We run live robot combat shows and build our own machines. We need a radio-controlled combat robot that can drive in any direction and has a powered beak to seize and crush opponents.

1. One robot a year.
2. Lightweight class: at most 27.2 kg (60 lb) ready to fight.
3. With the beak shut, it must fit a transport case of 850 x 800 x 500 mm inside.
4. It must move off in any direction without turning first. It must reach 2.5 m/s ahead and sideways, within one second from rest.
5. The beak must bite with 2 kN at its tip at any opening. It must open to at least 180 mm, close to within 5 mm of the lower jaw in under 5 seconds, and keep its grip with the power off.
6. It must carry 13.5 kg, half an opponent, on the beak's tip or on the nose without tipping over.
7. The nose must get under a robot that clears the floor by 3 mm. Arena floor seams stand up to 4 mm high.
8. Any wheel must survive a blow of 1.5 kN.
9. It runs on 24 V for a five-minute bout at full rated load. It is recharged without taking the batteries out; our chargers end in XT90 plugs.
10. One switch, reached from outside, must stop drive and weapon together. Everything must stop if the radio signal is lost. In the pits, sharp parts must be covered and the beak restrained.
11. A wheel must be changeable between bouts without opening the body, and one kind of spare must fit every position.
12. It will be made by a small fabrication and machine shop. There is no budget of time for metal moulds or dies, and there is one welder.

**Design reasoning**

**What the bite demands**

The bite sets most of the robot. To open 180 mm and reach over an opponent's edge, I make the arm 655 mm from pivot to tip. 2 kN there is 2,000 N x 0.654 m = 1.31 kN m at the pivot.

A gearmotor on the pivot would need a last gear that carries this. At 60 mm radius its teeth would see 1,310 / 0.06 = 22 kN, and the reduction from a 400 W motor at 4,500 rpm would be well over a thousand to one. A ram that pulls on the arm 359 mm from the pivot has a lever of 325 mm with the beak shut and 298 mm with it open, so it needs at most 1,310 / 0.298 = 4.4 kN. That is the ram's rating.

A pneumatic ram at 10 bar would need 4,400 mm² of piston beside its rod, so more than 75 mm bore, plus a bottle and valves, and it holds only while its seals do. I choose an electric screw, since the battery is on board anyway. With a Tr16x4 thread the lead angle is 5.2 degrees, below the friction angle of about 9 degrees, so on paper it locks itself without a brake.

The screw needs 4,400 N x 7 mm x tan 14° = 7.7 N m. A 400 W motor at 4,500 rpm gives 0.85 N m. Two spur stages, 18:45 and 18:72, make 10:1 and leave about 8 N m after losses. That is only 4% over, on a guessed friction, so the bite isn't proved. 450 rpm x 4 mm is 30 mm/s.

The ram bites by pulling, so the screw can't buckle. The thinnest section that carries the pull, the 10.5 mm relief by the locknut, sees 4,400 / 87 mm² = 51 MPa. The upper 7201 angular-contact bearing takes the pull: 0.26 x 4.4 = 1.1 kN equivalent static load, against a rating of about 3.8 kN.

**Keeping the bite out of the body**

Pivot and ram both hang in one welded steel jaw frame, so the bite closes on itself there and the aluminium body mainly carries the jaw. The frame is two trusses of 15 mm square S355 tube, joined at the nose. At the main posts the bite gives 2,000 x 0.327 = 654 N m. With 81 mm between the rails that is about 4 kN in each, or 52 MPa in a 1.5 mm wall. Bending adds to this at the joints. The main posts and the nose tube have 2 mm walls, because the rails butt on their faces; the front posts are cut from the same tube. A 4 mm anvil plate under the cover takes the tip.

The arm is four 25 mm square tubes, mitred into an arch, with 2 mm cheeks and belly strips to deepen it round the ram pin. The tail tube has a 3 mm wall, as the cheeks don't reach its rear 175 mm. The pivot is a 16 mm 42CrMo4 pin in bronze bushes. The tip is hardened 42CrMo4 on a cross pin, so a broken one can be changed.

**Driving any way**

Two driven wheels and a skid would be lightest, but they must turn first. Steered wheels add four more axes. Mecanum wheels would do the job, but come in left and right hands, so one spare wouldn't fit all corners. I take four double-row roller wheels of 80 mm, set at 45 degrees on the cut corners of an octagonal base.

Each has a 150 W motor geared 16:1 to 470 rpm: 2.0 m/s at the rim and 2.0 / cos 45° = 2.8 m/s ahead. Reaching 2.5 m/s in a second takes 27 x 2.5 = 68 N, or about 1 N m per wheel; they are rated at 2 N m.

A 1.5 kN blow on the outer row of rollers is the hard case. The bearings stand 40 mm apart, and the outer one sees 1.5 x 93.5 / 40 = 3.5 kN. That calls for a 6301, with a static rating of about 4.1 kN, and I put it in a boss that reaches through the wall to just behind the wheel. Inside, a 6001 sees 2.0 kN and is rated at about 2.4. A jaw coupling keeps blows out of the gearbox.

**Body and nose**

The floor, walls and rear plate are 5052 sheet, laser cut, bent and TIG welded into a tub. The rear plate is 3 mm, since it carries the uprights; the rest is 2 mm and the lids 1 mm. Mass decides this: the floor is 0.28 m², so another millimetre would add 0.74 kg. The jaw's 25 mm crossmember is bolted through the floor and tied by plates to both front bearing blocks, so nose loads reach the wheels directly.

The scoop is 3 mm wear plate, hinged on the nose tube. Its ground edge lies on the floor and is 0.3 mm high. It can rise about 8 mm before its ears meet the lower rails. A fixed edge would either hang clear of an uneven floor or dig into it.

The cover over the jaw is 2.5 mm polycarbonate, formed hot over a plug and bulged to clear the ram motor. Its holes are wide and its outer screws sit on rubber washers, so that it can move without crazing. The two front screws are sunk, so an opponent slides over them.

**Making one**

For one robot a year, nearly everything is cut, bent, sawn, turned, milled or welded. Plates are flat where they can be, and all square tubes but one have straight saw cuts. Bores that must line up, such as pivot sleeves and ram cheeks, are reamed after welding. The four gears are hobbed and case-hardened. I buy wheels, motors, couplings, bearings, controllers, packs and switches.

**Power and wires**

Two 12 V, 6 Ah packs in series sit one in each pod. Four drives held at 10 A and the ram at 21 A make 61 A, so five minutes take 5.1 Ah. Each pack has a 100 A fuse. The isolator, on the jaw's left side above the lid, cuts all five controllers. The XT90 socket in the rear plate is wired ahead of it, so charging works with the robot off. The controllers stop when their pulses stop. Normally closed reed switches end the ram's stroke, so a broken lead stops it too. No wire runs on the arm; the ram's leads hang in a loop.

**Assembly and service**

Weld and paint the tub, then fit uprights, drives, packs and electronics. Hang the finished ram in the jaw and lower both in; the jaw rests on two horns of the rear plate until its pin is in. Then come scoop, cover, arm, pins and lids. A wheel comes off with one M6 bolt. A drive goes in before the jaw, so changing one means lifting the jaw out.

In the pits a steel pin locks the beak. Shock cords alone stretch and can't hold a beak that bites with 2 kN, and a strut from tip to jaw would have to take 3 kN at the ram's peak pull of 6 kN. The pin stops the ram's screw instead, where the force is small: 6,000 N x 7 mm x tan 14° = 10.5 N m. The pin stands 27 mm from the screw's axis, but the round hole in the gear presses on it askew, with a lever of only 15.8 mm, so it takes 660 N. It is a 5 mm rod of tempered 42CrMo4, 170 mm long under a bent handle. It drops through the cover's window, the guide's flange and the yoke into one of six holes in the screw gear. Even if the gear pressed only on its end, 13 mm below the yoke, the rod would see 700 MPa, which this steel bears, as it yields at about 900.

The pin goes in with the isolator off. A groove round it lies level with the guide's top when it is home. If it lands between two holes it stands 12 mm higher; then stand back, switch on and creep the ram, less than 1 mm, until it drops. A strap round its handle and the ram tube keeps it in. It belongs to the pit kit, so the model shows only its holes.

**Check**

The model doesn't yet have the scoop's lifter, the mass saving for it, the stronger main posts, the longer coupling keys or the plug for the lock pin's hole, all named below.

- Mass: to be tested. My 27.0 kg is an estimate from the weight class, not a sum of the pieces, and only 0.2 kg under the limit, and sheet tolerance could use most of that. Sum the pieces before release and weigh it early.
- Case (850 x 800 x 500 mm): met; 759 x 694 mm with its pit guards, and 442 mm high with the beak slightly open, less when shut.
- Driving: met; 2.8 m/s ahead and sideways against 2.5. One second takes 24 N at each wheel, a friction of 0.36, which polyurethane gives on a clean floor. Diagonally it does 2.0 m/s.
- Bite: to be tested with a load cell. The sums give 2 kN even fully open, but without reserve, and a little more friction in the screw would use it up; the gears must then go lower, for which the 5 s to close leave room.
- Opening and closing: met; over 200 mm open (180 asked), 3 mm shut (5), 104 mm of powered stroke in 3.5 s (5).
- Grip with power off: to be tested; the thread angle should lock it, but grease and shaking lower the friction. If it creeps, the ram motor needs a brake.
- 13.5 kg: not yet shown. With the front wheels on their inner rollers it hangs 209 mm ahead of them, and tips the robot only if the centre of mass is more than 105 mm ahead of the middle. Packs and drives are symmetrical about the middle and the electronics sit behind it, but the arm and jaw weigh ahead of it, so the centre must be summed too.
- Nose: the 0.3 mm edge meets the 3 mm clearance. The lowest fixed point, the nose tube, clears the floor by 6.8 mm. Square 4 mm seams: not met; going ahead, the 0.3 mm edge runs into the seam's face and can't climb it. Before release the scoop needs a lifter that raises its edge over seams, and the lifter's mass must be saved elsewhere.
- Wheel blow: to be tested; the bearings' static ratings allow about 1.76 kN, but the bought wheel's plastic hub has no such rating, nor have its 4 mm roller pins. Its maker must give one, or the wheel must change.
- Bout: to be tested; it takes 5.1 of the packs' nominal 6 Ah, but they may give less than that at 61 A; if so, larger cells are needed.
- Charging and switch: met; the XT90 socket reaches both packs from outside, and the isolator cuts all five controllers.
- Signal loss: to be tested; the controllers stop when their pulses do. The receiver must still be set to give no pulses without its radio signal, and the mixer board programmed to stop its own when these fail.
- Pit safety: covers met, lock not yet shown. A cut tennis ball on the tip and a padded scoop cover hide the sharp parts. The lock pin stops the ram's screw, and so holds the beak both ways against the stalled ram; the shock cords only steady the arm. The pin's holes add no mass. The motor can swing the gear through about 6 mm of play at the pin, and that jolt isn't in the 700 MPa: work it out, and fit a thicker pin in wider holes if it bends.
- Spare wheel: met; all four are alike and come off from outside.
- Workshop: met; no metal moulds or dies, and the welding is in three main jobs, tub, jaw and arm.

Some weak spots stay open. 2 kN grips and dents thin armour, but won't crush a stout frame. The 2 mm walls and 1 mm lids will dent. The buyer must still say if both will do. The open top of the main post is the most stressed place in the jaw, at an estimated 300 MPa against 355 before its weld bead is counted; the ram's 6 kN peak would make it 300 x 6 / 4.4 = 410, so it needs a cap or a thicker wall, then a proof load. The 8 mm key in the coupling hub is short for the 8 N m a jammed wheel can draw for a second: 1,600 N on 5 x 1.2 mm is 267 MPa, too much for aluminium, so it must become a square-ended one of 10 mm, which halves that to 133. The lock pin's hole leads into the ram's gears; it is kept full of grease, but some dirt will get in until it has a plug for the bout.

design.py (build123d, millimetres) builds the pieces and their assembly, and ends with product, the parts list, where each made piece names the folder of its shop programs. Its other words: bodies: what moves as one, the first standing still; joins: how the copies of a body hold; joints: a tree, each at 0 in the pose drawn; stops: copies that meet at the end of a range; loops: pins that close a linkage; couples: gears, screws, belts and cables; rolls: how it runs on the floor; cables: drawn only; order: each copy with the way it comes from, and how far; show: about six seconds of the product at work; along: threaded on before the wire is fixed; carries: the load of its use; yearly: how many are made in a year; spec: the ratings, loads, sizes and flows of such a product; drives: what moves each axis; tools: tool points with their payload. Part 1 of 4:

FILE: design.py
"""Omnidirectional lightweight combat robot with a crushing beak. x forward, z up, origin under the middle of the base."""

from math import acos, asin, atan, atan2, cos, degrees, hypot, pi, radians, sin, tan
from typing import NamedTuple

from build123d import *


# Base
GROUND_CLEAR, SHEET, REAR_T, LID_T = 11, 2, 3, 1  # the rear plate carries the uprights and is thicker
DECK = GROUND_CLEAR + SHEET
LID_Z = 96
BASE_L, BASE_W, CORNER, WALL_R = 252, 335, 118, 25
POD_IN = 133.5
BAY_X, BAY_W = 112, 112  # the floor is open under the jaw's nose; behind that it is closed
POST_D, POST_INSET, POST_TAP = 8, 8.5, 12
SIDE_POSTS, CORNER_POST, END_POSTS = (45, 113), 48, (148, 196)
EDGE_POSTS = [Vector(x, -140) for x in (-130, 0, 130)]  # the lid's inner edge rests on them
LINE_W, SEAM_W, SEAM_AT, ENGRAVED = 2.5, 4, 62, 0.3
REAR_TOP, REAR_W, REAR_FLANGE = 170, 127, 74
REST_X, REST_GAP = (-242, -216), 0.3  # horns on which the jaw lies until its pin is in
REAR_TIE, REAR_TIE_AT = (60, 70), (130, 55)  # joins rear plate and pod wall behind each upright
UPRIGHT_L, UPRIGHT_T, UPRIGHT_TOP = 98, 6, 244
UPRIGHT_LEG, UPRIGHT_KNEE, UPRIGHT_RIM, UPRIGHT_WINDOW = 70, 91, 6, (23, 72, 6)  # under the lid's level it narrows to a leg with a window
UPRIGHT_BOLTS = [*[(x, z) for x in (-215, -190) for z in (134, 110, 35)], (-228, 110)]
CLEAR = {3: 3.4, 4: 4.5, 5: 5.5, 6: 6.6}
SEAT_FIT, PIN_FIT = 0.015, 0.02  # how much smaller a bearing's seat and a dowel's hole are
SHAFT_FIT, BUSH_FIT, BUSH_PLAY = 0.005, 0.05, 0.05  # how much larger a bearing's journal (k5), a bush and its bore are
COUNTERBORE = 10  # for M5
PITCH = {3: 0.5, 4: 0.7, 5: 0.8, 6: 1, 10: 1.5}

# Wheels
WHEEL_R, ROLLER_R, ROLLER_L, ROLLER_PIN, ROW = 40, 14, 46, 4, 31
WHEEL_GAP = 8.5
WHEEL_TURNS = (50, 15, 95, 40)

# Wheel drive: z outward along the axle from the wall's outer face, y up
AXLE_D, AXLE_KEY, AXLE_KEY_L, AXLE_KEY_Z, AXLE_TAP = 12, 4, 32, 38, 16
OUTER_BEARING, INNER_BEARING, SPACER_L, WHEEL_SHIM = (12, 37, 12), (12, 28, 8), 30, (12, 18, 1)  # 6301-2RS and 6001-2RS
AXLE_COLLAR, COUPLING_KEY_L = (17, 2), 8
COUPLING_D, COUPLING_HUB, COUPLING_GAP, COUPLING_SET = 25, 11, 12, 6  # jaw coupling, size 12
HOUSING_W, HOUSING_TOP, CHAMBER_D, HOUSING_BORE, HOUSING_LIP, BOSS_D, AXLE_HOLE = 50, 25, 45, 32, (24, 2), 44, 44.5
HOUSING_BOLTS, PLATE_BOLT = [(x, -34) for x in (-19, 19)], 20
WAIST_D, HOUSING_FLANGE = 48, 8  # round the coupling the block is a closed tube, with a square flange for the motor plate
HOUSING_WINDOW, HOUSING_WINDOW_W, HOUSING_WINDOW_R = (-28, -8), 30, 5.5  # through all four sides, between the bearings
TROUGH_W, TROUGH_FLOOR, TROUGH_WALL = 26, 18.5, 3  # in the block's top and foot, between its screws
MOTOR_PLATE_T, MOTOR_PLATE_R, MOTOR_SPIGOT, MOTOR_SPIGOT_D, GEARBOX_PCD, GEARBOX_PILOT = 6, 3, 2, CHAMBER_D - 0.05, 35, 25
GEARBOX_D, GEARBOX_L, DRIVE_MOTOR_D, DRIVE_MOTOR_L = 45, 46, 42, 66
GEARBOX_SHAFT, GEARBOX_SHAFT_L, GEARBOX_KEY, MOTOR_TAB = 10, 20, 3, (10, 6)

# Arm pivot
PIVOT = Vector(-236, 219)
PIVOT_D, PIVOT_HOLE, STUB_D, STUB_L, CLIP_WIRE, CLIP_HOLE = 16, 16.2, 8, 20, 2, 2.2
HUB_D, HUB_L, PIVOT_SEAT, BUSH_L, BUSH_FLANGE = 28, 36, 20, 14, 2
SLEEVE_D, SLEEVE_SPIGOT, GUSSET_T = 22, 20, 4
BLOCK_X, BLOCK_Z, BLOCK_T, BLOCK_SCREW = (-15, 64), (-15, 25), 15.4, 57
BLOCK_PILOT, BLOCK_TAB = 2.5, (14, 5)  # the sleeve centres the block, and its front screw goes into a tab
PLAY = 0.5  # endwise, at each side of arm and ram in the welded jaw

# Jaw frame
RAIL = (15, 1.5, 2)  # square tube: size, wall, corner radius
STRUT = (RAIL[0], 2, RAIL[2])  # the posts and the nose tube, on which the rails butt, have a thicker wall
BOX, TAIL_BOX, CROSS_BOX = (25, 2, 3), (25, 3, 3), (25, 1.5, 3)
RAIL_Y = 99.5
KINK, REAR_FALL, FRONT_FALL = Vector(66, 162), 11, 21.5
RAIL_TAIL, BRACE_TOP, BRACE_FOOT, POST_FOOT = -205, 189, Vector(-57, 105), 70
NOSE_X, NOSE_TOP_Y, NOSE_LOW_Y = 412, 68, 88
FRONT_POST_X, CROSS_TUBE_X = 250, -68
CROSS_L, CROSS_BOLTS, NUT_ACCESS, CROSS_PAD = 460, (-185, -130, 130, 185), 16, (24, 3)
LINK_T, LINK_R, LINK_TAIL_R = 3, 18, 8  # ties each end of the crossmember to a front bearing block
BAR_T, ANVIL_T, ANVIL_X, TIE_T, TIE_X = 4, 4, 300, 1, (114, 168)
POST_GUSSET, POST_GUSSET_Y, POST_GUSSET_T = (28, 14), 90, 3
SCOOP_X, SCOOP_W, SCOOP_T, SCOOP_LAND, SCOOP_WING = 420, 260, 3, 0.3, 24
SCOOP_GAP, SCOOP_EAR, LUG_T, LUG_R, LUG_L = 1, (12, 82, 106), 4, 7, 22  # the scoop floats on a hinge
NOSE_W, PLUG_D, PLUG_L, PLUG_COLLAR, PLUG_TAP = 98, 10.8, 24, 2, 18
HINGE_D, HINGE_HOLE, HINGE_PILOT, HINGE_SHOULDER = 8, 8.1, 5, 10  # shoulder screw to ISO 7379
DISC, DISC_D, DISC_T, ISOLATOR = Vector(42, 146), 80, 2, Vector(30, 130)
TOGGLE, TOGGLE_NECK = (-137, -21), 12
KNOB_D, ISOLATOR_D, ISOLATOR_L, ISOLATOR_SCREW = 22, 40, 30, Vector(12.8, -9.6)

# Centre cover
COVER_T, COVER_X, COVER_W, COVER_TILT = 2.5, (-121, 418), 106.5, 18
COVER_EDGE = [(COVER_X[0], COVER_W), (KINK.X, COVER_W), (235, 92), (COVER_X[1], 68)]
COVER_EDGE_R = [0, 200, 400, 0, 0, 400, 200, 0]
CROWN, CROWN_X = 27, (-98, 65, 105, 330)  # rises, stays, falls
WINDOW, WINDOW_R = [(18, 38), (127, 33)], 4.5
COVER_HOLE, COVER_WASHER, WASHER_SQUEEZE = 5.5, (4.2, 9, 1.5), 0.25  # wide holes and rubber, so that the polycarbonate can move and does not craze
RIVET_NUT, RIVET_HEAD, RIVET_THREAD = (6, 10.5), 6.8, 5.5  # M4 with a small countersunk head
REAR_SCREWS, FRONT_SCREWS, BAR_SCREW, ANVIL_SCREW = (-90, 10), (92, 235), (-111, 62), (395, 55)
# The front screws, M4 to ISO 10642, are sunk so that an opponent slides over them. Their cones seat in the anvil and leave the cover 0.1 of play
FLUSH_HEAD, FLUSH_HOLE, FLUSH_SEAT, FLUSH_SUNK = 10.2, 6, 5, 0.5

# Arm, measured from its pivot
SPINE = [Vector(0, 0), Vector(416, 209.5), Vector(577, 157), Vector(659, 18), Vector(649, -69)]
BELLY_REAR = [Vector(191, 63), Vector(243, 90), Vector(292, 101)]
STRIP_LAP = (96, 163)  # behind the cheeks the rear strip runs on under the tail tube and doubles it
BELLY_FRONT = [Vector(386, 121), Vector(442, 160), Vector(568, 129), Vector(636, 19), Vector(636, -52)]
ARCH_R, KNEE_R, STRIP_T, STRIP_R, CHEEK_T, CHEEK_LAP = 100, 60, 2, 3, 2, 5
BEAK_SEAM, PATCH, PATCH_AT = 623, (64, 19), 68
RAM_PIN, RAM_PIN_D = Vector(335, 129), 12
DOUBLER_AT, DOUBLER_SIZE, DOUBLER_TILT = Vector(322, 124), (92, 36), 14
SOCKET_COLLAR, SOCKET_L, TIP_SHANK, TIP_SHANK_L, TIP_L, TIP_D, TIP_PIN, TIP_HOLE = 14, 34, 16, 28, 44, 24, 6, 6.2

# Ram: z along it from the trunnion axis
TRUNNION = Vector(67, 51)
TUBE_D, TUBE_BORE, TUBE_L = 38, 32, 212
STROKE, RAM_OUT = 110, 28
TUBE_THREAD, TUBE_PITCH, TUBE_THREAD_L = 34, 1.5, 26
SCREW_D, LEAD, CREST_CLEAR, JOURNAL = 16, 4, 0.25, 12  # Tr16x4 to ISO 2904
NUT_COLLAR, MAGNET_L, NUT_L, PISTON_L, PISTON_SEAT = 4, 4, 33, 20, 10
BUFFER_T, LOWER_BUFFER, UPPER_BUFFER = 5, (24, 38), (PISTON_SEAT, 29)
STOP_WASHER, THRUST_NUT = (6.4, 17, 3), (17, 22, 4)  # DIN 6340 and KM 1
THRUST_SHIM = (26, 31.8, 0.5)  # chosen at assembly, so that the screw has 0 to 0.02 of end play
EYE_FLANGE, EYE_D, EYE_W, EYE_TOP, EYE_SPIGOT, PIN_SEAT = 3, 30, 24.6, 14, 17, 16
MODULE, MOTOR_TEETH, WHEEL_TEETH, PINION_TEETH, BULL_TEETH, BACKLASH = 1, 18, 45, 18, 72, 0.08
THRUST_BEARING, LAY_BEARING = (12, 32, 10), (8, 16, 5)  # 7201 B-2RS and 688-2RS
SLIP_FIT, LAY_FLOAT = 0.02, 0.3  # how much larger the seat of a sliding outer ring is, and the layshaft's end float
YOKE_UNDER, YOKE_TOP, GEAR_ROOF, YOKE_R, YOKE_TAIL_R, YOKE_TAIL, EAR_W, CASE_TAIL_R = -10, 18, -2, 46, 32, 23, 26, 20
BULL_HUB, BULL_FACE, CASE_WALL, CASE_CAP, THRUST_LIP, THRUST_LIP_D, LAY_LIP_D = 14, 11, 4, 2, 3, 26, 13
RAM_CHEEK_T, TRUNNION_FLANGE, SHOULDER_L, SHOULDER_PILOT = 6, 1.5, 25, 13
GUIDE_D, GUIDE_BORE, GUIDE_FLANGE_D, GUIDE_FLANGE, GUIDE_PCD, GUIDE_SEAT, GUIDE_BUSH_L, GUIDE_CAP = 46, 40, 62, 5, 55, 43, 10, 5
RAM_MOTOR_D, RAM_MOTOR_L, RAM_MOTOR_PILOT, RAM_MOTOR_SHAFT, RAM_MOTOR_BOLT = 63, 105, 22, 8, 25
BARB, BARB_L, BREATHER_Z = 0.3, 2, 38
LOCK_X = 27  # in the pits a 5 mm pin drops in here, through a hole of the screw gear, and stops the screw
REED_L, REED_T, REED_NOSE, REED_AT, REED_Y, REED_SET, REED_LATE, REED_NOTCH = 18, 5, (5, 13), 8, 26.5, 2, 4, 9

# Electrics
PACK, PACK_Y, PACK_LEAD, PACK_PLUG = (165, 66, 62), 262, (8, 47), (32, 10, 14)
MAIN_WIRE, MAIN_Y, TIE_BAND = 6, 55, (1, 4.8)
STRAP_X, STRAP_W, STRAP_T, STRAP_FOOT, PAD_T, PAD_SQUEEZE = 45, 20, 2, 22, 4, 1.2
STOP_W, STOP_H, STOP_BOLT = 28, 20, 7
FUSE_AT, FUSE_STUD, FUSE_SCREW = Vector(PACK_LEAD[0], 180), 16, 22
MOUNT_D, MOUNT_H, MOUNTS = 15, 15, [(x, s * 103) for x in (-234, -59) for s in (-1, 1)]
TRAY_X, TRAY_W, TRAY_T = (-243, -52), 114, 3
ESC, ESC_TERMINAL, ESC_SCREW = (69, 54, 20), (28, 14), (22, 18)
ESC_X, ESC_YS, RAM_ESC = -102, (-85.5, -28.5, 28.5, 85.5), Vector(-215, 55)
BUS_XS, BUS_L, BUS_H, BUS_SCREW = (-158, -176), 216, 16, 70
RADIO_WAY, RAM_WAY = -28.5, 28.5
BOARD_AT, BOARD, BOARD_HOLE, SPACER_H = Vector(-214, -45), (54, 90, 1.6), (23, 41), 12
RADIO_AT, RADIO, RADIO_WALL, RADIO_BACK, RADIO_SCREW = Vector(-249, -88, 104), (64, 60, 46), 2, 8, 18
LAMP = (60, 150)
CHARGE_AT, CHARGE_BODY, CHARGE_POLE, CHARGE_SCREW = Vector(62.5, 126), (22, 11, 16), 5.5, 16  # XT90 panel socket

# Pit guards
BALL_D, BALL_WALL, BALL_GRIP, BALL_AT = 67, 3.5, 0.8, Vector(638, -99)
HEM_W, HEM_T, HEM_GRIP, HEM_HOOK = 14, 4, 1.2, 2  # elastic hem of the scoop's guard
PIPING, CORD_D = 1.2, 8


def polar(length, angle):
    return Vector(length * cos(radians(angle)), length * sin(radians(angle)))


def space(point, y=0):
    """A point of the side view, at y."""
    return Vector(point.X, y, point.Y)


def side(y, at=Vector(0, 0)):
    """Place of a piece drawn in the side view; its z points to -y."""
    return Location(Plane(space(at, y), x_dir=(1, 0, 0), z_dir=(0, -1, 0)))


def along(point, way):
    """Place with z along way."""
    way = Vector(way).normalized()
    return Location(Plane(point, x_dir=Vector(0, 0, 1) if abs(way.Z) < 0.01 else Vector(0, 1, 0).cross(way), z_dir=way))


def beside(points, distance):
    """The polyline that runs at this distance to the left of another."""
    normals = [Vector(a.Y - b.Y, b.X - a.X).normalized() for a, b in zip(points, points[1:])]
    return [p + (m + n) * (distance / (1 + m.dot(n))) for p, m, n in zip(points, normals[:1] + normals, normals + normals[-1:])]


def at_x(a, b, x):
    return a + (b - a) * ((x - a.X) / (b.X - a.X))


def rounded(points, radius):
    """Face of a polygon with rounded corners: one radius, or one for each corner."""
    radii = radius if isinstance(radius, (list, tuple)) else [radius] * len(points)
    points = [Vector(p) for p in points]
    face = Face(Wire.make_polygon(points))
    for point, r in zip(points, radii):
        if r:
            face = face.fillet_2d(r, [face.vertices().sort_by_distance(point)[0]])
    return face if face.normal_at().Z > 0 else -face


def plate(outline, thickness, holes=()):
    """A flat piece; holes are (diameter, places)."""
    with BuildPart() as flat:
        with BuildSketch():
            add(outline)
            for diameter, places in holes:
                with Locations(*places):
                    Circle(diameter / 2, mode=Mode.SUBTRACT)
        extrude(amount=thickness)
    return flat.part


def folded(path, radii, thickness, width):
    """A strip bent along its middle line; radii are the inner ones."""
    with BuildPart() as strip:
        with BuildSketch():
            with BuildLine():
                FilletPolyline(*path, radius=[r + thickness / 2 for r in radii])
            trace(line_width=thickness)
        extrude(amount=width, dir=(0, 0, 1))
    return strip.part


def turned(profile):
    """A round piece about z from its half section of (diameter, z)."""
    with BuildPart() as body:
        with BuildSketch(Plane.XZ):
            Polygon(*[(d / 2, z) for d, z in profile], align=None)
        revolve(axis=Axis.Z)
    return body.part


def blind_hole(d, depth, drill=None):
    """A drilled hole down from z = 0 with its point. A tapped one is drawn at its major diameter, and its core goes 3 pitches deeper."""
    core, deep = (drill, depth + 3 * PITCH[d]) if drill else (d, depth)
    steps = [(d, -depth), (core, -depth)] if drill else []
    return turned([(0, 0), (d, 0), *steps, (core, -deep), (0, -deep - core / 2 * tan(radians(31)))])


def tapped(d, depth):
    return blind_hole(d, depth, d - PITCH[d])


class Member(NamedTuple):
    """A sawn square tube along its own x: its place, and each end's mitre and bevel."""
    place: Location
    length: float
    ends: tuple
    section: tuple

    def local(self, point):
        return Plane(self.place).to_local_coords(Vector(point))


def member(start, end, faces=(None, None), up=(0, 0, 1), section=RAIL):
    """The tube between two points of its middle line; faces are the normals of what its ends lie against."""
    way = (end - start).normalized()
    plane = Plane(start, x_dir=way, z_dir=Vector(up) - way * way.dot(Vector(up)))
    slant = lambda n, across: round(-degrees(atan(Vector(n).dot(across) / Vector(n).dot(way))), 2) + 0.0
    return Member(Location(plane), round((end - start).length, 2), tuple((slant(n or way, plane.y_dir), slant(n or way, plane.z_dir)) for n in faces), section)


def sawn(tube, holes=(), sink=0):
    """holes: (diameter, x, depth) from the top face; sink: their countersink."""
    size, wall, corner = tube.section
    with BuildPart() as length:
        with BuildSketch(Plane.YZ.offset(-size)):
            RectangleRounded(size, size, corner)
            add(rounded(mirrored([(s * (size / 2 - wall), size / 2 - wall) for s in SIDES]), corner - wall), mode=Mode.SUBTRACT)
        extrude(amount=tube.length + 2 * size)
        for x, (mitre, bevel), keep in zip((0, tube.length), tube.ends, (Keep.TOP, Keep.BOTTOM)):
            split(bisect_by=Plane((x, 0, 0), z_dir=(1, -tan(radians(mitre)), -tan(radians(bevel)))), keep=keep)
        for diameter, x, depth in holes:
            with Locations((x, 0, size / 2)):
                if sink:
                    CounterSinkHole(diameter / 2, sink / 2, depth, 90)
                else:
                    Hole(diameter / 2, depth)
    return length.part


def mirrored(points):
    """A half outline and its image in y = 0."""
    return [*[(x, -y) for x, y in points], *points[::-1]]


LOW = (Align.CENTER, Align.CENTER, Align.MIN)
HIGH = (Align.CENTER, Align.CENTER, Align.MAX)
SIDES = (-1, 1)


# ---------------------------------------------------------------- base

POD_EDGE = [Vector(-BASE_L, -POD_IN), Vector(-BASE_L, CORNER - BASE_W), Vector(CORNER - BASE_L, -BASE_W), Vector(BASE_L - CORNER, -BASE_W), Vector(BASE_L, CORNER - BASE_W), Vector(BASE_L, -POD_IN)]
WALL_PATH, WALL_H = beside(POD_EDGE, SHEET / 2), LID_Z - DECK
PODS = [Rot(0, 0, 0), Rot(0, 0, 180)]


def on_wall(facet, offset):
    """Plane on the outside of the near pod's wall, offset from the middle of a facet; z points outward, y up."""
    a, b = POD_EDGE[facet], POD_EDGE[facet + 1]
    way = (b - a).normalized()
    return Plane((a + b) / 2 + way * offset, x_dir=way, z_dir=(way.Y, -way.X, 0))


END_MIDDLE = (POD_IN + BASE_W - CORNER) / 2
POST_STATIONS = [*[(0, y - END_MIDDLE) for y in END_POSTS], *[(f, s * CORNER_POST) for f in (1, 3) for s in SIDES], *[(2, s * x) for x in SIDE_POSTS for s in SIDES], *[(4, END_MIDDLE - y) for y in END_POSTS]]
POSTS = [on_wall(*station).from_local_coords((0, 0, -POST_INSET)) for station in POST_STATIONS]
# Upright lines under the lid screws, and the corner seams: (facet, offset, from, to, width). They are engraved, since the wall would fold at slots
WALL_LINES = [*[(f, at, 42 if (f, abs(at)) == (2, SIDE_POSTS[0]) else 8, WALL_H - 6, LINE_W) for f, at in POST_STATIONS], (2, 0, 8, 44, LINE_W), (1, -SEAM_AT, 5, WALL_H - 5, SEAM_W), (3, SEAM_AT, 5, WALL_H - 5, SEAM_W)]
WHEEL_FACETS = (3, 1)
DRIVES = [pod * Pos(0, 0, WHEEL_R) * Location(on_wall(f, 0)) for pod in PODS for f in WHEEL_FACETS]


def make_pod_wall():
    with BuildPart() as wall:
        add(folded(WALL_PATH, [WALL_R] * 4, SHEET, WALL_H))
        for facet, offset, low, high, width in WALL_LINES:
            with BuildSketch(on_wall(facet, offset)):
                with Locations((0, (low + high) / 2)):
                    Rectangle(width, high - low)
            extrude(amount=-ENGRAVED, mode=Mode.SUBTRACT)
        with Locations(*[Location(on_wall(f, 0)) * Pos(0, WHEEL_R - DECK) for f in WHEEL_FACETS]):
            Hole(AXLE_HOLE / 2, SHEET)
            with Locations(*PLATE_BOLTS):
                Hole(CLEAR[5] / 2, SHEET)
    return wall.part


def make_pod_lid():
    return plate(rounded(POD_EDGE, [2, *[WALL_R + SHEET] * 4, 2]), LID_T, [(CLEAR[4], POSTS)])


POST_PROFILE = [(0, 0), (POST_D - 1, 0), (POST_D, 0.5), (POST_D, WALL_H - 0.5), (POST_D - 1, WALL_H), (0, WALL_H)]


def make_lid_post():
    with BuildPart() as post:
        add(turned(POST_PROFILE))
        with Locations(Pos(0, 0, WALL_H), Rot(180, 0, 0)):
            add(tapped(4, POST_TAP), mode=Mode.SUBTRACT)
    return post.part


RADIO_SCREWS = [(RADIO_AT.Y + RADIO[1] / 2 + s * RADIO_SCREW, RADIO_AT.Z + RADIO[2] / 2) for s in SIDES]
CHARGE_SCREWS = [(CHARGE_AT.X + s * CHARGE_SCREW, CHARGE_AT.Y) for s in SIDES]
REAR_HOLES = [(5.1, *LAMP), *[(CLEAR[3], *p) for p in RADIO_SCREWS + CHARGE_SCREWS]]
CHARGE_HOLE, REST_TOP = (CHARGE_BODY[0] + 0.6, CHARGE_BODY[1] + 0.6, 1), PIVOT.Y + BLOCK_Z[0] - REST_GAP
REAR_PATH = beside([Vector(REAR_FLANGE - BASE_L, REAR_W), Vector(-BASE_L, REAR_W), Vector(-BASE_L, -REAR_W), Vector(REAR_FLANGE - BASE_L, -REAR_W)], REAR_T / 2)


def make_rear_plate():
    with BuildPart() as rear:
        add(folded(REAR_PATH, [REAR_T] * 2, REAR_T, REAR_TOP - DECK))
        with Locations(*[(sum(REST_X) / 2, s * (REAR_W - REAR_T / 2), REAR_TOP - DECK) for s in SIDES]):
            Box(REST_X[1] - REST_X[0], REAR_T, REST_TOP - REAR_TOP, align=LOW)
        with BuildSketch(Plane.YZ.offset(-BASE_L)):
            with Locations(CHARGE_AT - Vector(0, DECK)):
                RectangleRounded(*CHARGE_HOLE)
        extrude(amount=REAR_T, mode=Mode.SUBTRACT)
        with Locations(*[Pos(x, 0, z - DECK) for x, z in UPRIGHT_BOLTS]):
            Cylinder(CLEAR[5] / 2, 2 * REAR_W, rotation=(90, 0, 0), mode=Mode.SUBTRACT)
        for diameter, y, z in REAR_HOLES:
            with Locations(along((-BASE_L, y, z - DECK), (-1, 0, 0))):
                Hole(diameter / 2, REAR_T)
    return rear.part


def make_rear_tie():
    with BuildSketch() as outline:
        RectangleRounded(*REAR_TIE, 6)
    return plate(outline.sketch, SHEET)


def in_pods(points):
    return [(pod * Pos(p)).position for pod in PODS for p in points]


def make_floor():
    far = [-p for p in POD_EDGE[1:-1]]
    bay = [(BAY_X, BAY_W), (CROSS_X + CROSS_BOX[0] / 2, BAY_W), (BASE_L, POD_IN)]
    outline = [*POD_EDGE[1:-1], *mirrored(bay[::-1]), *far]
    corner = [WALL_R + SHEET] * 4
    return plate(rounded(outline, [*corner, 0, 10, 10, 10, 10, 0, *corner]), SHEET, [
        (4, STUDS),
        (CLEAR[4], [*in_pods(POSTS + EDGE_POSTS + FUSE_SCREWS), *MOUNTS]),
        (CLEAR[6], [*[(p.position.X, p.position.Y) for p in HOUSING_SCREWS], *[(CROSS_X, y) for y in CROSS_BOLTS]])])


UPRIGHT_LEAD = PIVOT_D + 2


def make_upright():
    """Drawn about the pivot; the pin comes in from the top face."""
    x0, z0, z1 = -BASE_L - PIVOT.X, DECK - PIVOT.Y, UPRIGHT_TOP - PIVOT.Y
    knee = UPRIGHT_KNEE - PIVOT.Y
    outline = rounded([(x0, z0), (x0 + UPRIGHT_LEG, z0), (x0 + UPRIGHT_LEG, knee), (x0 + UPRIGHT_L, knee), (x0 + UPRIGHT_L, z1), (x0, z1)], [2, 2, 10, 2, 2, 2])
    with BuildPart() as upright:
        add(plate(outline, UPRIGHT_T, [(CLEAR[5], [Vector(p) - PIVOT for p in UPRIGHT_BOLTS])]))
        with BuildSketch():
            with Locations((x0 + UPRIGHT_RIM, z0 + UPRIGHT_RIM)):
                RectangleRounded(*UPRIGHT_WINDOW, align=(Align.MIN, Align.MIN))
        extrude(amount=UPRIGHT_T, mode=Mode.SUBTRACT)
        with Locations((0, 0, UPRIGHT_T)):
            CounterSinkHole(PIVOT_D / 2, UPRIGHT_LEAD / 2, UPRIGHT_T, 90)
    return upright.part


# ---------------------------------------------------------------- roller wheel, bought: z along the axle, from the inner face

ROLLER_PLACES = [Pos(0, 0, ROW * (1.5 - row)) * Rot(0, 0, 120 * k + 60 * row) * Pos(WHEEL_R - ROLLER_R, 0, 0) * Rot(90, 0, 0) for row in (0, 1) for k in range(3)]
WHEEL_HUB_L = 2 * ROW - 4


def barrel(play=0.0):
    """Half section of a roller, whose crown lies on the wheel's circle."""
    half, crown = ROLLER_L / 2 + play, ROLLER_R + play
    end = (WHEEL_R**2 - (ROLLER_L / 2) ** 2) ** 0.5 - WHEEL_R + crown
    with BuildSketch() as section:
        with BuildLine():
            Polyline((end, half), (0, half), (0, -half), (end, -half))
            ThreePointArc((end, -half), (crown, 0), (end, half))
        make_face()
    return section.face()


def make_roller():
    with BuildPart() as roller:
        with BuildSketch(Plane.XZ):
            add(barrel())
        revolve(axis=Axis.Z)
        fillet(roller.edges().filter_by(GeomType.CIRCLE).filter_by(Plane.XY), 1.5)
        Hole(ROLLER_PIN / 2 + 0.1)
    return roller.part


def make_wheel_hub():
    pocket = barrel(0.6)
    with BuildPart() as hub:
        for row in (0, 1):
            with BuildSketch(Plane.XY.offset(ROW * (1.5 - row))):
                Circle(WHEEL_R - 2.5)
                with PolarLocations(WHEEL_R - ROLLER_R, 3, 60 * row):
                    add([pocket, Rot(0, 0, 180) * pocket], mode=Mode.SUBTRACT)
            extrude(amount=6.5, both=True)
        Cylinder(WHEEL_R - 2 * ROLLER_R - 1.5, WHEEL_HUB_L, align=LOW)
        with Locations((0, 0, ROW)):
            Cylinder(WHEEL_R - 4, 2)
        for row in (0, 1):
            with BuildSketch(Plane.XY.offset(ROW)):
                with PolarLocations(20.5, 3, 60 * row + 60):
                    Rectangle(22, 3)
            extrude(amount=(WHEEL_HUB_L - ROW) * (1 - 2 * row))
        with Locations(*ROLLER_PLACES):
            Cylinder(ROLLER_PIN / 2, ROLLER_L + 4)
        Hole(AXLE_D / 2)
        with BuildSketch(Plane.XY):
            Rectangle(AXLE_D / 2 + 1.8, AXLE_KEY, align=(Align.MIN, Align.CENTER))  # keyway to DIN 6885
        extrude(amount=2 * ROW, mode=Mode.SUBTRACT)
    return hub.part


# ---------------------------------------------------------------- jaw frame, MIG welded

HALF = RAIL[0] / 2
REAR_UP, FRONT_UP = Vector(sin(radians(REAR_FALL)), 0, cos(radians(REAR_FALL))), Vector(sin(radians(FRONT_FALL)), 0, cos(radians(FRONT_FALL)))
AHEAD = (1, 0, 0)


def deck_z(x):
    """Height of the rails' top faces."""
    return KINK.Y - (x - KINK.X) * tan(radians(REAR_FALL if x < KINK.X else FRONT_FALL))


def on_deck(x, y=0):
    """Place on the rails' top faces, z square to them."""
    return Pos(x, y, deck_z(x)) * Rot(0, REAR_FALL if x < KINK.X else FRONT_FALL, 0)


def down_deck(x0, x1):
    return (x1 - x0) / cos(radians(REAR_FALL if x0 < KINK.X else FRONT_FALL))


def rail_middle(x, y):
    return Vector(x, y, deck_z(x) - HALF / (REAR_UP if x < KINK.X else FRONT_UP).Z)


def nose_point(y, ahead=0):
    return (on_deck(NOSE_X, y) * Pos(ahead, 0, -HALF)).position


NOSE_FACE = FRONT_UP.cross(Vector(0, -1, 0))
BRACE_LINE = [Vector(RAIL_TAIL, BRACE_TOP), BRACE_FOOT, Vector(KINK.X - HALF, POST_FOOT + 2)]
BRACE_WAYS = [space(b - a).normalized() for a, b in zip(BRACE_LINE, BRACE_LINE[1:])]
BRACE_MITRE = BRACE_WAYS[0] + BRACE_WAYS[1]
TOP_START_Y, LOW_START = RAIL_Y - 0.2, Vector(KINK.X + HALF, RAIL_Y + 0.5, POST_FOOT)
LOW_FALL = degrees(atan2(LOW_START.Z - nose_point(0).Z, nose_point(0).X - LOW_START.X))
LOW_UP = Vector(sin(radians(LOW_FALL)), 0, cos(radians(LOW_FALL)))


def top_y(x):
    """How far the top rail's middle lies from the robot's."""
    return RAIL_Y if x < KINK.X + HALF else at_x(rail_middle(KINK.X + HALF, TOP_START_Y), nose_point(NOSE_TOP_Y), x).Y


def screw_y(x):
    """The same for the middle of its top face."""
    return top_y(x - HALF * FRONT_UP.X)


def low_point(x):
    return at_x(LOW_START, nose_point(NOSE_LOW_Y), x)


FRONT_POST_Y = (top_y(FRONT_POST_X) + low_point(FRONT_POST_X).Y) / 2
CROSS_NODE = at_x(*BRACE_LINE[:2], CROSS_TUBE_X)
CROSS_TOP, CROSS_FLAT, LINK_Z = DECK + CROSS_BOX[0], CROSS_BOX[0] - 2 * CROSS_BOX[2], WHEEL_R + HOUSING_TOP
# The crossmember lies where the lower rails come down onto the front edges of its pads.
CROSS_X = LOW_START.X + (LOW_START.Z - HALF / LOW_UP.Z - CROSS_TOP - CROSS_PAD[1]) / tan(radians(LOW_FALL)) - CROSS_FLAT / 2

TOP_REAR = {s: member(rail_middle(RAIL_TAIL, s * RAIL_Y), rail_middle(KINK.X - HALF, s * RAIL_Y), (None, AHEAD)) for s in SIDES}
TOP_FRONT = {s: member(rail_middle(KINK.X + HALF, s * TOP_START_Y), nose_point(s * NOSE_TOP_Y), (AHEAD, NOSE_FACE), FRONT_UP) for s in SIDES}
BRACE = {s: member(space(BRACE_LINE[0], s * RAIL_Y), space(BRACE_FOOT, s * RAIL_Y), (None, BRACE_MITRE)) for s in SIDES}
LOW_REAR = {s: member(space(BRACE_FOOT, s * RAIL_Y), space(BRACE_LINE[2], s * RAIL_Y), (BRACE_MITRE, AHEAD)) for s in SIDES}
LOW_FRONT = {s: member(Vector(LOW_START.X, s * LOW_START.Y, LOW_START.Z), nose_point(s * NOSE_LOW_Y), (AHEAD, NOSE_FACE), LOW_UP) for s in SIDES}
MAIN_POST = {s: member(Vector(KINK.X, s * RAIL_Y, POST_FOOT - 8), Vector(KINK.X, s * RAIL_Y, KINK.Y - 2), (None, REAR_UP + FRONT_UP), (-1, 0, 0), STRUT) for s in SIDES}
FRONT_POST = {s: member(Vector(FRONT_POST_X, s * FRONT_POST_Y, low_point(FRONT_POST_X).Z + HALF / LOW_UP.Z), rail_middle(FRONT_POST_X, s * FRONT_POST_Y) - Vector(0, 0, HALF / FRONT_UP.Z), (LOW_UP, FRONT_UP), (-1, 0, 0), STRUT) for s in SIDES}
CROSS_TUBE = member(space(CROSS_NODE, HALF - RAIL_Y), space(CROSS_NODE, RAIL_Y - HALF), up=BRACE_WAYS[0].cross(Vector(0, 1, 0)))
NOSE_TUBE = member(nose_point(-NOSE_W, HALF), nose_point(NOSE_W, HALF), up=FRONT_UP, section=STRUT)
CROSSMEMBER = member(*[Vector(CROSS_X, s * CROSS_L / 2, DECK + CROSS_BOX[0] / 2) for s in SIDES], section=CROSS_BOX)
LINK_POST = {s: member(*[Vector(CROSS_X, s * (CROSS_L - BOX[0]) / 2, z) for z in (CROSS_TOP, LINK_Z)], up=(-1, 0, 0), section=BOX) for s in SIDES}
LINK_SCREWS = [drive * along((x, HOUSING_TOP + LINK_T, z), (0, 1, 0)) for drive in DRIVES[::3] for x, z in HOUSING_BOLTS]
LINK_MIDDLES = [(drive * Pos(0, HOUSING_TOP, HOUSING_BOLTS[0][1])).position for drive in DRIVES[::3]]
LINKS = [Pos(middle) * Rot(0, 0, -45 * s) for s, middle in zip(SIDES, LINK_MIDDLES)]
LINK_REACH = round(Plane(LINKS[0]).to_local_coords(LINK_POST[-1].place.position).X)

REAR_RAIL_HOLES = [(RIVET_NUT[0], TOP_REAR[1].local(on_deck(x, RAIL_Y).position).X, RAIL[1] + 1) for x in REAR_SCREWS]
FRONT_RAIL_HOLES = [(RIVET_NUT[0], TOP_FRONT[1].local(on_deck(x, screw_y(x)).position).X, RAIL[1] + 1) for x in FRONT_SCREWS]
CROSS_HOLES = [(d, CROSS_L / 2 + y, depth) for d, depth in ((CLEAR[6], CROSS_BOX[0]), (NUT_ACCESS, CROSS_BOX[1] + 1)) for y in CROSS_BOLTS]
RAIL_SCREWS = [on_deck(x, s * screw_y(x)) for x in REAR_SCREWS + FRONT_SCREWS for s in SIDES]
BAR_SCREWS, ANVIL_SCREWS = [[on_deck(x, s * y) for s in SIDES] for x, y in (BAR_SCREW, ANVIL_SCREW)]
COVER_SCREWS = [*BAR_SCREWS, *RAIL_SCREWS]


def make_rear_top_rail():
    return sawn(TOP_REAR[1], REAR_RAIL_HOLES, RIVET_HEAD)


def make_left_top_rail():
    return sawn(TOP_FRONT[1], FRONT_RAIL_HOLES, RIVET_HEAD)


def make_right_top_rail():
    return sawn(TOP_FRONT[-1], FRONT_RAIL_HOLES, RIVET_HEAD)


def make_brace():
    return sawn(BRACE[1])


def make_rear_lower_rail():
    return sawn(LOW_REAR[1])


def make_left_lower_rail():
    return sawn(LOW_FRONT[1])


def make_right_lower_rail():
    return sawn(LOW_FRONT[-1])


def make_main_post():
    return sawn(MAIN_POST[1])


def make_front_post():
    return sawn(FRONT_POST[1])


def make_cross_tube():
    return sawn(CROSS_TUBE)


def make_nose_tube():
    return sawn(NOSE_TUBE)


def make_crossmember():
    return sawn(CROSSMEMBER, CROSS_HOLES)


def make_crossmember_pad():
    with BuildSketch() as outline:
        RectangleRounded(CROSS_FLAT, CROSS_PAD[0], 1)
    return plate(outline.sketch, CROSS_PAD[1])


def make_link_post():
    return sawn(LINK_POST[1])


def make_link_plate():
    """Welded on its post and screwed on a bearing block; drawn about the middle of its screws."""
    with BuildSketch() as outline:
        with Locations((LINK_REACH, 0)):
            add(pear(LINK_R, HOUSING_BOLTS[0][0] - LINK_REACH, LINK_TAIL_R))
    return plate(outline.sketch, LINK_T, [(CLEAR[6], [(x, 0) for x, _ in HOUSING_BOLTS])])


POST_HEEL = Vector(FRONT_POST_X + HALF, low_point(FRONT_POST_X + HALF).Z + HALF / LOW_UP.Z)


def make_post_gusset():
    """Drawn about the corner between front post and lower rail."""
    toe = polar(POST_GUSSET[0], -LOW_FALL)
    return plate(rounded([(0, 0), toe, toe + Vector(0, 3), (3, POST_GUSSET[1]), (0, POST_GUSSET[1])], 0), POST_GUSSET_T)


GUSSET_Y = RAIL_Y + HALF
SLEEVE_L = GUSSET_Y - HUB_L / 2 - BUSH_FLANGE - PLAY


def make_pivot_gusset():
    """Drawn about the pivot; rail and brace are lapped on it."""
    outline = rounded([(-15, -18), (26, -40), (62, -60), (68, -16), (44, 20), (-15, 20)], [10, 10, 4, 10, 6, 12])
    return plate(outline, GUSSET_T, [(SLEEVE_SPIGOT + 0.2, [(0, 0)])])


SLEEVE_END = -GUSSET_T - BLOCK_PILOT + 0.3
SLEEVE_PROFILE = [(PIVOT_HOLE + 1, SLEEVE_END), (SLEEVE_SPIGOT - 0.6, SLEEVE_END), (SLEEVE_SPIGOT, SLEEVE_END + 0.3), (SLEEVE_SPIGOT, 0), (SLEEVE_D, 0), (SLEEVE_D, SLEEVE_L - 0.5), (SLEEVE_D - 1, SLEEVE_L),
                  (PIVOT_HOLE + 1, SLEEVE_L), (PIVOT_HOLE, SLEEVE_L - 0.5), (PIVOT_HOLE, SLEEVE_END + 0.5)]
BLOCK_SEAT = SLEEVE_SPIGOT + 0.1


def make_pivot_sleeve():
    return turned(SLEEVE_PROFILE)


def make_pivot_block():
    """White spacer between frame and upright, drawn about the pivot; a screw from the top keeps the pin from rattling."""
    with BuildPart() as block:
        with BuildSketch():
            add(rounded([(BLOCK_X[0], BLOCK_Z[0]), (BLOCK_X[1], BLOCK_Z[0]), (BLOCK_X[1], BLOCK_Z[1]), (BLOCK_X[0], BLOCK_Z[1])], 2))
        extrude(amount=BLOCK_T)
        Hole(PIVOT_HOLE / 2)
        with Locations(Pos(0, 0, 0), Pos(0, 0, BLOCK_T)):
            Cylinder(BLOCK_SEAT / 2, 2 * BLOCK_PILOT, mode=Mode.SUBTRACT)
        with Locations(along((0, BLOCK_Z[1], BLOCK_T / 2), (0, 1, 0))):
            Hole(5 / 2, BLOCK_Z[1])
        with Locations(along((BLOCK_SCREW, BLOCK_Z[1], BLOCK_T / 2), (0, 1, 0))):
            Hole(CLEAR[5] / 2, BLOCK_Z[1] - BLOCK_Z[0])
    return block.part


def make_block_tab():
    """Welded to the gusset under the pivot block; drawn about its screw."""
    half = BLOCK_TAB[0] / 2
    return plate(rounded([(-half, -BLOCK_T / 2), (half, -BLOCK_T / 2), (half, half), (-half, half)], [0, 0, 3, 3]), BLOCK_TAB[1], [(5, [(0, 0)])])


PIN_HALF = REAR_W + UPRIGHT_T
CLIP_AT = PIN_HALF + CLIP_WIRE / 2 + 0.8
PIN_HALF_PROFILE = [(PIVOT_D - 0.05, PIN_HALF - 0.8), (PIVOT_D - 1.65, PIN_HALF), (STUB_D, PIN_HALF), (STUB_D, PIN_HALF + STUB_L - 0.8), (STUB_D - 1.6, PIN_HALF + STUB_L), (0, PIN_HALF + STUB_L)]
PIN_PROFILE = [*[(d, -z) for d, z in PIN_HALF_PROFILE[::-1]], *PIN_HALF_PROFILE]


def make_pivot_pin():
    with BuildPart() as pin:
        add(turned(PIN_PROFILE))
        with Locations(*[Pos(0, 0, s * CLIP_AT) * Rot(90, 0, 0) for s in SIDES]):
            Cylinder(CLIP_HOLE / 2, STUB_D + 2, mode=Mode.SUBTRACT)
    return pin.part


def make_spring_clip():
    """R-clip to DIN 11024: the straight leg lies along y, the other one round the stub."""
    r = STUB_D / 2 + CLIP_WIRE / 2
    with BuildPart() as clip:
        with BuildLine() as wire:
            FilletPolyline((0, 13), (0, -24), (11, -24), (11, -14), (3.2, -6), (r + 1.1, 0), (3.2, 6), (7, 12), radius=[4.5, 4.5, 4, 2.5, r, 2.5])
        with BuildSketch(Plane((0, 13, 0), z_dir=(0, 1, 0))):
            Circle(CLIP_WIRE / 2)
        sweep(path=wire.wire())
    return clip.part


def make_tie_plate():
    length = (TIE_X[1] - TIE_X[0]) / LOW_UP.Z
    return plate(rounded(mirrored([(0, low_point(TIE_X[0]).Y), (length, low_point(TIE_X[1]).Y)]), 2), TIE_T)


BAR_SWITCH = (down_deck(BAR_SCREW[0], TOGGLE[0]), TOGGLE[1])


def make_cover_bar():
    """Drawn about the line of its two cover screws, with a tab for the radio switch."""
    y, (tab_x, tab_y) = RAIL_Y - HALF, BAR_SWITCH
    outline = rounded([(-9, -y), (9, -y), (9, y), (-9, y), (-9, tab_y + 12), (tab_x - 12, tab_y + 12), (tab_x - 12, tab_y - 12), (-9, tab_y - 12)], [0, 0, 0, 0, 3, 10, 10, 3])
    return plate(outline, BAR_T, [(4, [(0, s * BAR_SCREW[1]) for s in SIDES]), (TOGGLE_NECK + 0.3, [BAR_SWITCH])])


def make_anvil_plate():
    """Takes the bite under the cover."""
    inside = lambda x: abs(Plane(on_deck(ANVIL_SCREW[0])).to_local_coords(at_x(*[(TOP_FRONT[1].place * Pos(s, -HALF, HALF)).position for s in (0, 1)], x)).Y)
    with BuildPart() as anvil:
        add(plate(rounded(mirrored([(down_deck(ANVIL_SCREW[0], x), inside(x)) for x in (ANVIL_X, NOSE_X)]), 0), ANVIL_T))
        with Locations(*[(0, s * ANVIL_SCREW[1], ANVIL_T) for s in SIDES]):
            CounterSinkHole(4 / 2, FLUSH_SEAT / 2, ANVIL_T, 90)
    return anvil.part


def make_switch_disc():
    with BuildSketch() as disc:
        Circle(DISC_D / 2)
    return plate(disc.sketch, DISC_T, [(KNOB_D + 1, [ISOLATOR - DISC]), (CLEAR[4], [ISOLATOR - DISC + ISOLATOR_SCREW * s for s in SIDES])])


SCOOP_PLACE = on_deck(SCOOP_X) * Pos(0, 0, SCOOP_GAP)
SCOOP_L = round((SCOOP_PLACE.position.Z + (SCOOP_T - SCOOP_LAND) * FRONT_UP.Z) / FRONT_UP.X, 1)
SCOOP_HINGE = Vector(HALF - down_deck(NOSE_X, SCOOP_X), -HALF - SCOOP_GAP)  # the nose tube's middle, in the scoop's frame
PLUGS = [along(nose_point(s * NOSE_W, HALF), (0, s, 0)) for s in SIDES]
PLUG_PROFILE = [(0, -PLUG_L), (PLUG_D - 1, -PLUG_L), (PLUG_D, 0.5 - PLUG_L), (PLUG_D, 0), (RAIL[0], 0), (RAIL[0], PLUG_COLLAR), (0, PLUG_COLLAR)]
PLUG_PILOT = [(0, PLUG_COLLAR), (HINGE_D + 0.6, PLUG_COLLAR), (HINGE_D, PLUG_COLLAR - 0.3), (HINGE_D, PLUG_COLLAR - HINGE_PILOT), (0, PLUG_COLLAR - HINGE_PILOT)]


def make_hinge_plug():
    """Welded into an end of the nose tube; the hinge screw's shoulder sits in its counterbore."""
    with BuildPart() as plug:
        add(turned(PLUG_PROFILE))
        add(turned(PLUG_PILOT), mode=Mode.SUBTRACT)
        with Locations((0, 0, PLUG_COLLAR)):
            add(tapped(6, PLUG_TAP), mode=Mode.SUBTRACT)
    return plug.part


def make_scoop_lug():
    """Welded under the scoop; drawn about the hinge."""
    top = -SCOOP_HINGE.Y
    outline = rounded([(-LUG_R, top), (-LUG_R, -LUG_R), (LUG_R, -LUG_R), (LUG_L, top - 3), (LUG_L, top)], [0, LUG_R - 1, LUG_R, 2, 0])
    return plate(outline, LUG_T, [(HINGE_HOLE, [(0, 0)])])


def scoop_blank():
    """Its two ears come down on the lower rails when the edge has risen far enough."""
    length, inner, outer = SCOOP_EAR
    radii = [2, 2, 2, 5, 5, 3]
    return plate(rounded(mirrored([(0, inner), (-length, inner), (-length, outer), (0, outer), (SCOOP_WING, SCOOP_W / 2), (SCOOP_L, SCOOP_W / 2)]), radii + radii[::-1]), SCOOP_T)


def make_scoop():
    """The underside of its edge is ground level with the floor, on which it rides."""
    with BuildPart() as scoop:
        add(scoop_blank())
        split(bisect_by=Plane((SCOOP_L, 0, SCOOP_T - SCOOP_LAND), z_dir=(-FRONT_UP.X, 0, FRONT_UP.Z)), keep=Keep.TOP)
    return scoop.part


# ---------------------------------------------------------------- centre cover, drawn about the rails' kink and along its chord

def smooth(u):
    u = min(max(u, 0), 1)
    return u * u * (3 - 2 * u)


def cover_z(x, y):
    """Underside of the cover: flat on the rails, and bulged over the ram's motor."""
    fall = tan(radians(FRONT_FALL)) - tan(radians(REAR_FALL))
    eased = lambda reach: deck_z(x) - fall * max(reach - abs(x - KINK.X), 0) ** 2 / (4 * reach)
    across = (1 - min(abs(y) / (top_y(x) - 6), 1) ** 4) ** 3
    lengthwise = smooth((x - CROWN_X[0]) / (CROWN_X[1] - CROWN_X[0])) * smooth((CROWN_X[3] - x) / (CROWN_X[3] - CROWN_X[2]))
    return eased(HALF) + across * (CROWN * lengthwise + eased(70) - eased(HALF))


COVER_PLACE = Pos(space(KINK)) * Rot(0, COVER_TILT, 0)
COVER_PLANE = Plane(COVER_PLACE)


def cover_point(x, y, height=0):
    """The point at this height above the cover's underside, in the cover's own frame."""
    slope = hypot(cover_z(x + 0.5, y) - cover_z(x - 0.5, y), cover_z(x, y + 0.5) - cover_z(x, y - 0.5))
    return COVER_PLANE.to_local_coords(Vector(x, y, cover_z(x, y) + height * hypot(1, slope)))


def cover_layer(low, high, pitch=12):
    """The layer between two heights above the cover's underside."""
    sections = []
    for k in range(int((COVER_X[0] - KINK.X) // pitch) - 1, int((COVER_X[1] - KINK.X) // pitch) + 3):
        x = KINK.X + k * pitch
        bulge, edge = top_y(x) - 6, COVER_W + pitch
        ys = [*[bulge * u / 12 for u in range(13)], *[bulge + (edge - bulge) * u for u in (0.3, 0.6, 1)]]
        ys = [*[-y for y in ys[:0:-1]], *ys]
        lower, upper = [Edge.make_spline([cover_point(x, y, h) for y in ys], parameters=list(range(len(ys)))) for h in (low, high)]
        sections.append(Wire([lower, Edge.make_line(lower @ 1, upper @ 1), upper, Edge.make_line(upper @ 0, lower @ 0)]))
    return Solid.make_loft(sections)


def cover_plan(half, radius):
    return rounded(mirrored([(round(cover_point(x, y).X, 1), y) for x, y in half]), radius)

COVER_HOLES, FLUSH_HOLES = [[COVER_PLACE.inverse() * place for place in screws] for screws in (COVER_SCREWS, ANVIL_SCREWS)]


def make_centre_cover():
    with BuildPart() as cover:
        add(cover_layer(0, COVER_T))
        with BuildSketch():
            add(cover_plan(COVER_EDGE, COVER_EDGE_R))
            add(cover_plan(WINDOW, WINDOW_R), mode=Mode.SUBTRACT)
        extrude(amount=KINK.Y, both=True, mode=Mode.INTERSECT)
        with Locations(*COVER_HOLES):
            Cylinder(COVER_HOLE / 2, 3 * COVER_T, mode=Mode.SUBTRACT)
        with Locations(*[hole * Pos(0, 0, COVER_T + 1) for hole in FLUSH_HOLES]):
            CounterSinkHole(FLUSH_HOLE / 2, FLUSH_HEAD / 2 + 1, COVER_T + 2, 90)
    return cover.part


# ---------------------------------------------------------------- arm, MIG welded; its plates are drawn about the pivot

SPINE_WAYS = [space(b - a).normalized() for a, b in zip(SPINE, SPINE[1:])]
SPINE_MITRES = [None, *[a + b for a, b in zip(SPINE_WAYS, SPINE_WAYS[1:])], None]
SPINE_TUBES = [member(space(PIVOT + a), space(PIVOT + b), SPINE_MITRES[k:k + 2], SPINE_WAYS[k].cross(Vector(0, 1, 0)), BOX if k else TAIL_BOX) for k, (a, b) in enumerate(zip(SPINE, SPINE[1:]))]
ARM_HALF = BOX[0] / 2
FISHMOUTH_LIP = 7
SOCKET_PLACE = along(space(PIVOT + SPINE[-1]), SPINE_WAYS[-1])
TIP_PLACE = SOCKET_PLACE * Pos(0, 0, SOCKET_COLLAR)


def make_tail_tube():
    with BuildPart() as tube:
        add(sawn(SPINE_TUBES[0]))
        split(bisect_by=Plane.YZ.offset(FISHMOUTH_LIP), keep=Keep.TOP)
        Cylinder(HUB_D / 2, 2 * BOX[0], rotation=(90, 0, 0), mode=Mode.SUBTRACT)
    return tube.part


def make_neck_tube():
    return sawn(SPINE_TUBES[1])


def make_brow_tube():
    return sawn(SPINE_TUBES[2])


def make_beak_tube():
    return sawn(SPINE_TUBES[3])


REAR_STRIP = [*[at_x(*beside(SPINE, -ARM_HALF - STRIP_T / 2)[:2], x) for x in STRIP_LAP], *BELLY_REAR]
REAR_STRIP_RADII, FRONT_STRIP_RADII = [STRIP_R, STRIP_R, KNEE_R], [ARCH_R, STRIP_R, STRIP_R]


def make_rear_belly_strip():
    return folded(REAR_STRIP, REAR_STRIP_RADII, STRIP_T, BOX[0])


def make_front_belly_strip():
    return folded(BELLY_FRONT, FRONT_STRIP_RADII, STRIP_T, BOX[0])


def make_arm_cheek():
    lap, rear, front = beside(SPINE, CHEEK_LAP - ARM_HALF), beside(REAR_STRIP[1:], -2.5), beside(BELLY_FRONT, -2.5)
    outline = [at_x(*lap[:2], rear[0].X - 2), rear[0], rear[1], rear[2], *front[:3], at_x(*front[2:4], BEAK_SEAM), at_x(*lap[2:4], BEAK_SEAM), lap[2], lap[1]]
    return plate(rounded(outline, [1, 2, 5, KNEE_R - 2, 10, ARCH_R - 2, 25, 0, 0, 10, 30]), CHEEK_T, [(RAM_PIN_D, [RAM_PIN])])


def make_beak_plate():
    outer, front = beside(SPINE, ARM_HALF - BOX[2]), beside(BELLY_FRONT, -2.5)
    foot = outer[3] + (outer[4] - outer[3]) * 0.85
    outline = [at_x(*front[2:4], BEAK_SEAM), front[3], front[4], foot, outer[3], at_x(*outer[2:4], BEAK_SEAM + 6), at_x(*outer[2:4], BEAK_SEAM + 6) - Vector(6, 3)]
    return plate(rounded(outline, [0, 5, 2, 2, 5, 2, 2]), CHEEK_T)


def make_tail_patch():
    with BuildSketch() as outline:
        RectangleRounded(*PATCH, 2)
    return plate(outline.sketch, CHEEK_T)


def make_doubler():
    """Drawn about the ram pin."""
    with BuildSketch() as oval:
        with Locations(DOUBLER_AT - RAM_PIN):
            SlotOverall(*DOUBLER_SIZE, rotation=DOUBLER_TILT)
    return plate(oval.sketch, CHEEK_T, [(RAM_PIN_D, [(0, 0)])])


def tube_profile(bore, outside, z0, z1, lead=0.5):
    """Half section of a plain ring with all its edges broken."""
    c = 2 * lead
    return [(bore + c, z0), (outside - c, z0), (outside, z0 + lead), (outside, z1 - lead), (outside - c, z1), (bore + c, z1), (bore, z1 - lead), (bore, z0 + lead)]


def bush_profile(bore, seat, length, flange_d, flange):
    """A flanged bush; the flange stands on z = 0."""
    seat += BUSH_FIT
    return [(bore + 0.6, -length), (seat - 0.8, -length), (seat, 0.8 - length), (seat, 0), (flange_d, 0), (flange_d, flange), (bore + 0.6, flange), (bore, flange - 0.3), (bore, 0.3 - length)]


HUB_PROFILE = tube_profile(PIVOT_SEAT, HUB_D, -HUB_L / 2, HUB_L / 2)
PIVOT_BUSH_PROFILE = bush_profile(PIVOT_D + BUSH_PLAY, PIVOT_SEAT, BUSH_L, 26, BUSH_FLANGE)
SOCKET_PROFILE = [(TIP_SHANK, SOCKET_COLLAR - SOCKET_L), (20, SOCKET_COLLAR - SOCKET_L), (20.8, SOCKET_COLLAR - SOCKET_L + 0.4), (20.8, 0), (BOX[0], 0), (BOX[0], SOCKET_COLLAR - 0.5), (BOX[0] - 1, SOCKET_COLLAR), (TIP_SHANK + 1.6, SOCKET_COLLAR), (TIP_SHANK, SOCKET_COLLAR - 0.8)]
TIP_PROFILE = [(0, -TIP_SHANK_L), (TIP_SHANK - 2, -TIP_SHANK_L), (TIP_SHANK - 0.2, 0.9 - TIP_SHANK_L), (TIP_SHANK - 0.2, -0.6), (TIP_SHANK + 1, 0), (TIP_D, 0), (TIP_D, 4), (1.5, TIP_L), (0, TIP_L)]


def make_arm_hub():
    return turned(HUB_PROFILE)


def make_pivot_bush():
    return turned(PIVOT_BUSH_PROFILE)


def make_tip_socket():
    with BuildPart() as socket:
        add(turned(SOCKET_PROFILE))
        with Locations((0, 0, SOCKET_COLLAR / 2)):
            Cylinder((TIP_PIN - PIN_FIT) / 2, 2 * BOX[0], rotation=(90, 0, 0), mode=Mode.SUBTRACT)
    return socket.part


def make_tip():
    with BuildPart() as tip:
        add(turned(TIP_PROFILE))
        with Locations((0, 0, -SOCKET_COLLAR / 2)):
            Cylinder(TIP_HOLE / 2, 2 * TIP_D, rotation=(90, 0, 0), mode=Mode.SUBTRACT)
    return tip.part


# ---------------------------------------------------------------- pit guards, bought

def make_tennis_ball():
    """Cut open and pushed over the beak, which its rubber grips; z along the beak."""
    beak = (SOCKET_PLACE.inverse() * Pos(space(PIVOT + BALL_AT))).position
    with BuildPart() as ball:
        with Locations(beak):
            Sphere(BALL_D / 2)
            Sphere(BALL_D / 2 - BALL_WALL, mode=Mode.SUBTRACT)
        with BuildSketch(Plane.XY.offset(beak.Z)):
            RectangleRounded(BOX[0] - BALL_GRIP, BOX[0] - BALL_GRIP, BOX[2])
        extrude(amount=-BALL_D, mode=Mode.SUBTRACT)
    return ball.part


GUARD_ROWS = [(-138, 14, 62, 10), (-128, 11, 65, 12), (-90, 4, 68, 14), (-40, 1, 69, 15), (10, 2, 68, 14), (60, 4, 69, 15), (100, 8, 69, 15), (125, 20, 68, 12), (136, 34, 64, 9)]  # y, from, to, height


def guard_section(start, end, height, proud=0):
    with BuildSketch() as section:
        with Locations(((start + end) / 2 + HEM_T, (height + 2 - HEM_T) / 2)):
            SlotOverall(end - start + 2 * (HEM_T + proud), height + 2 + HEM_T + 2 * proud)
    return section.sketch
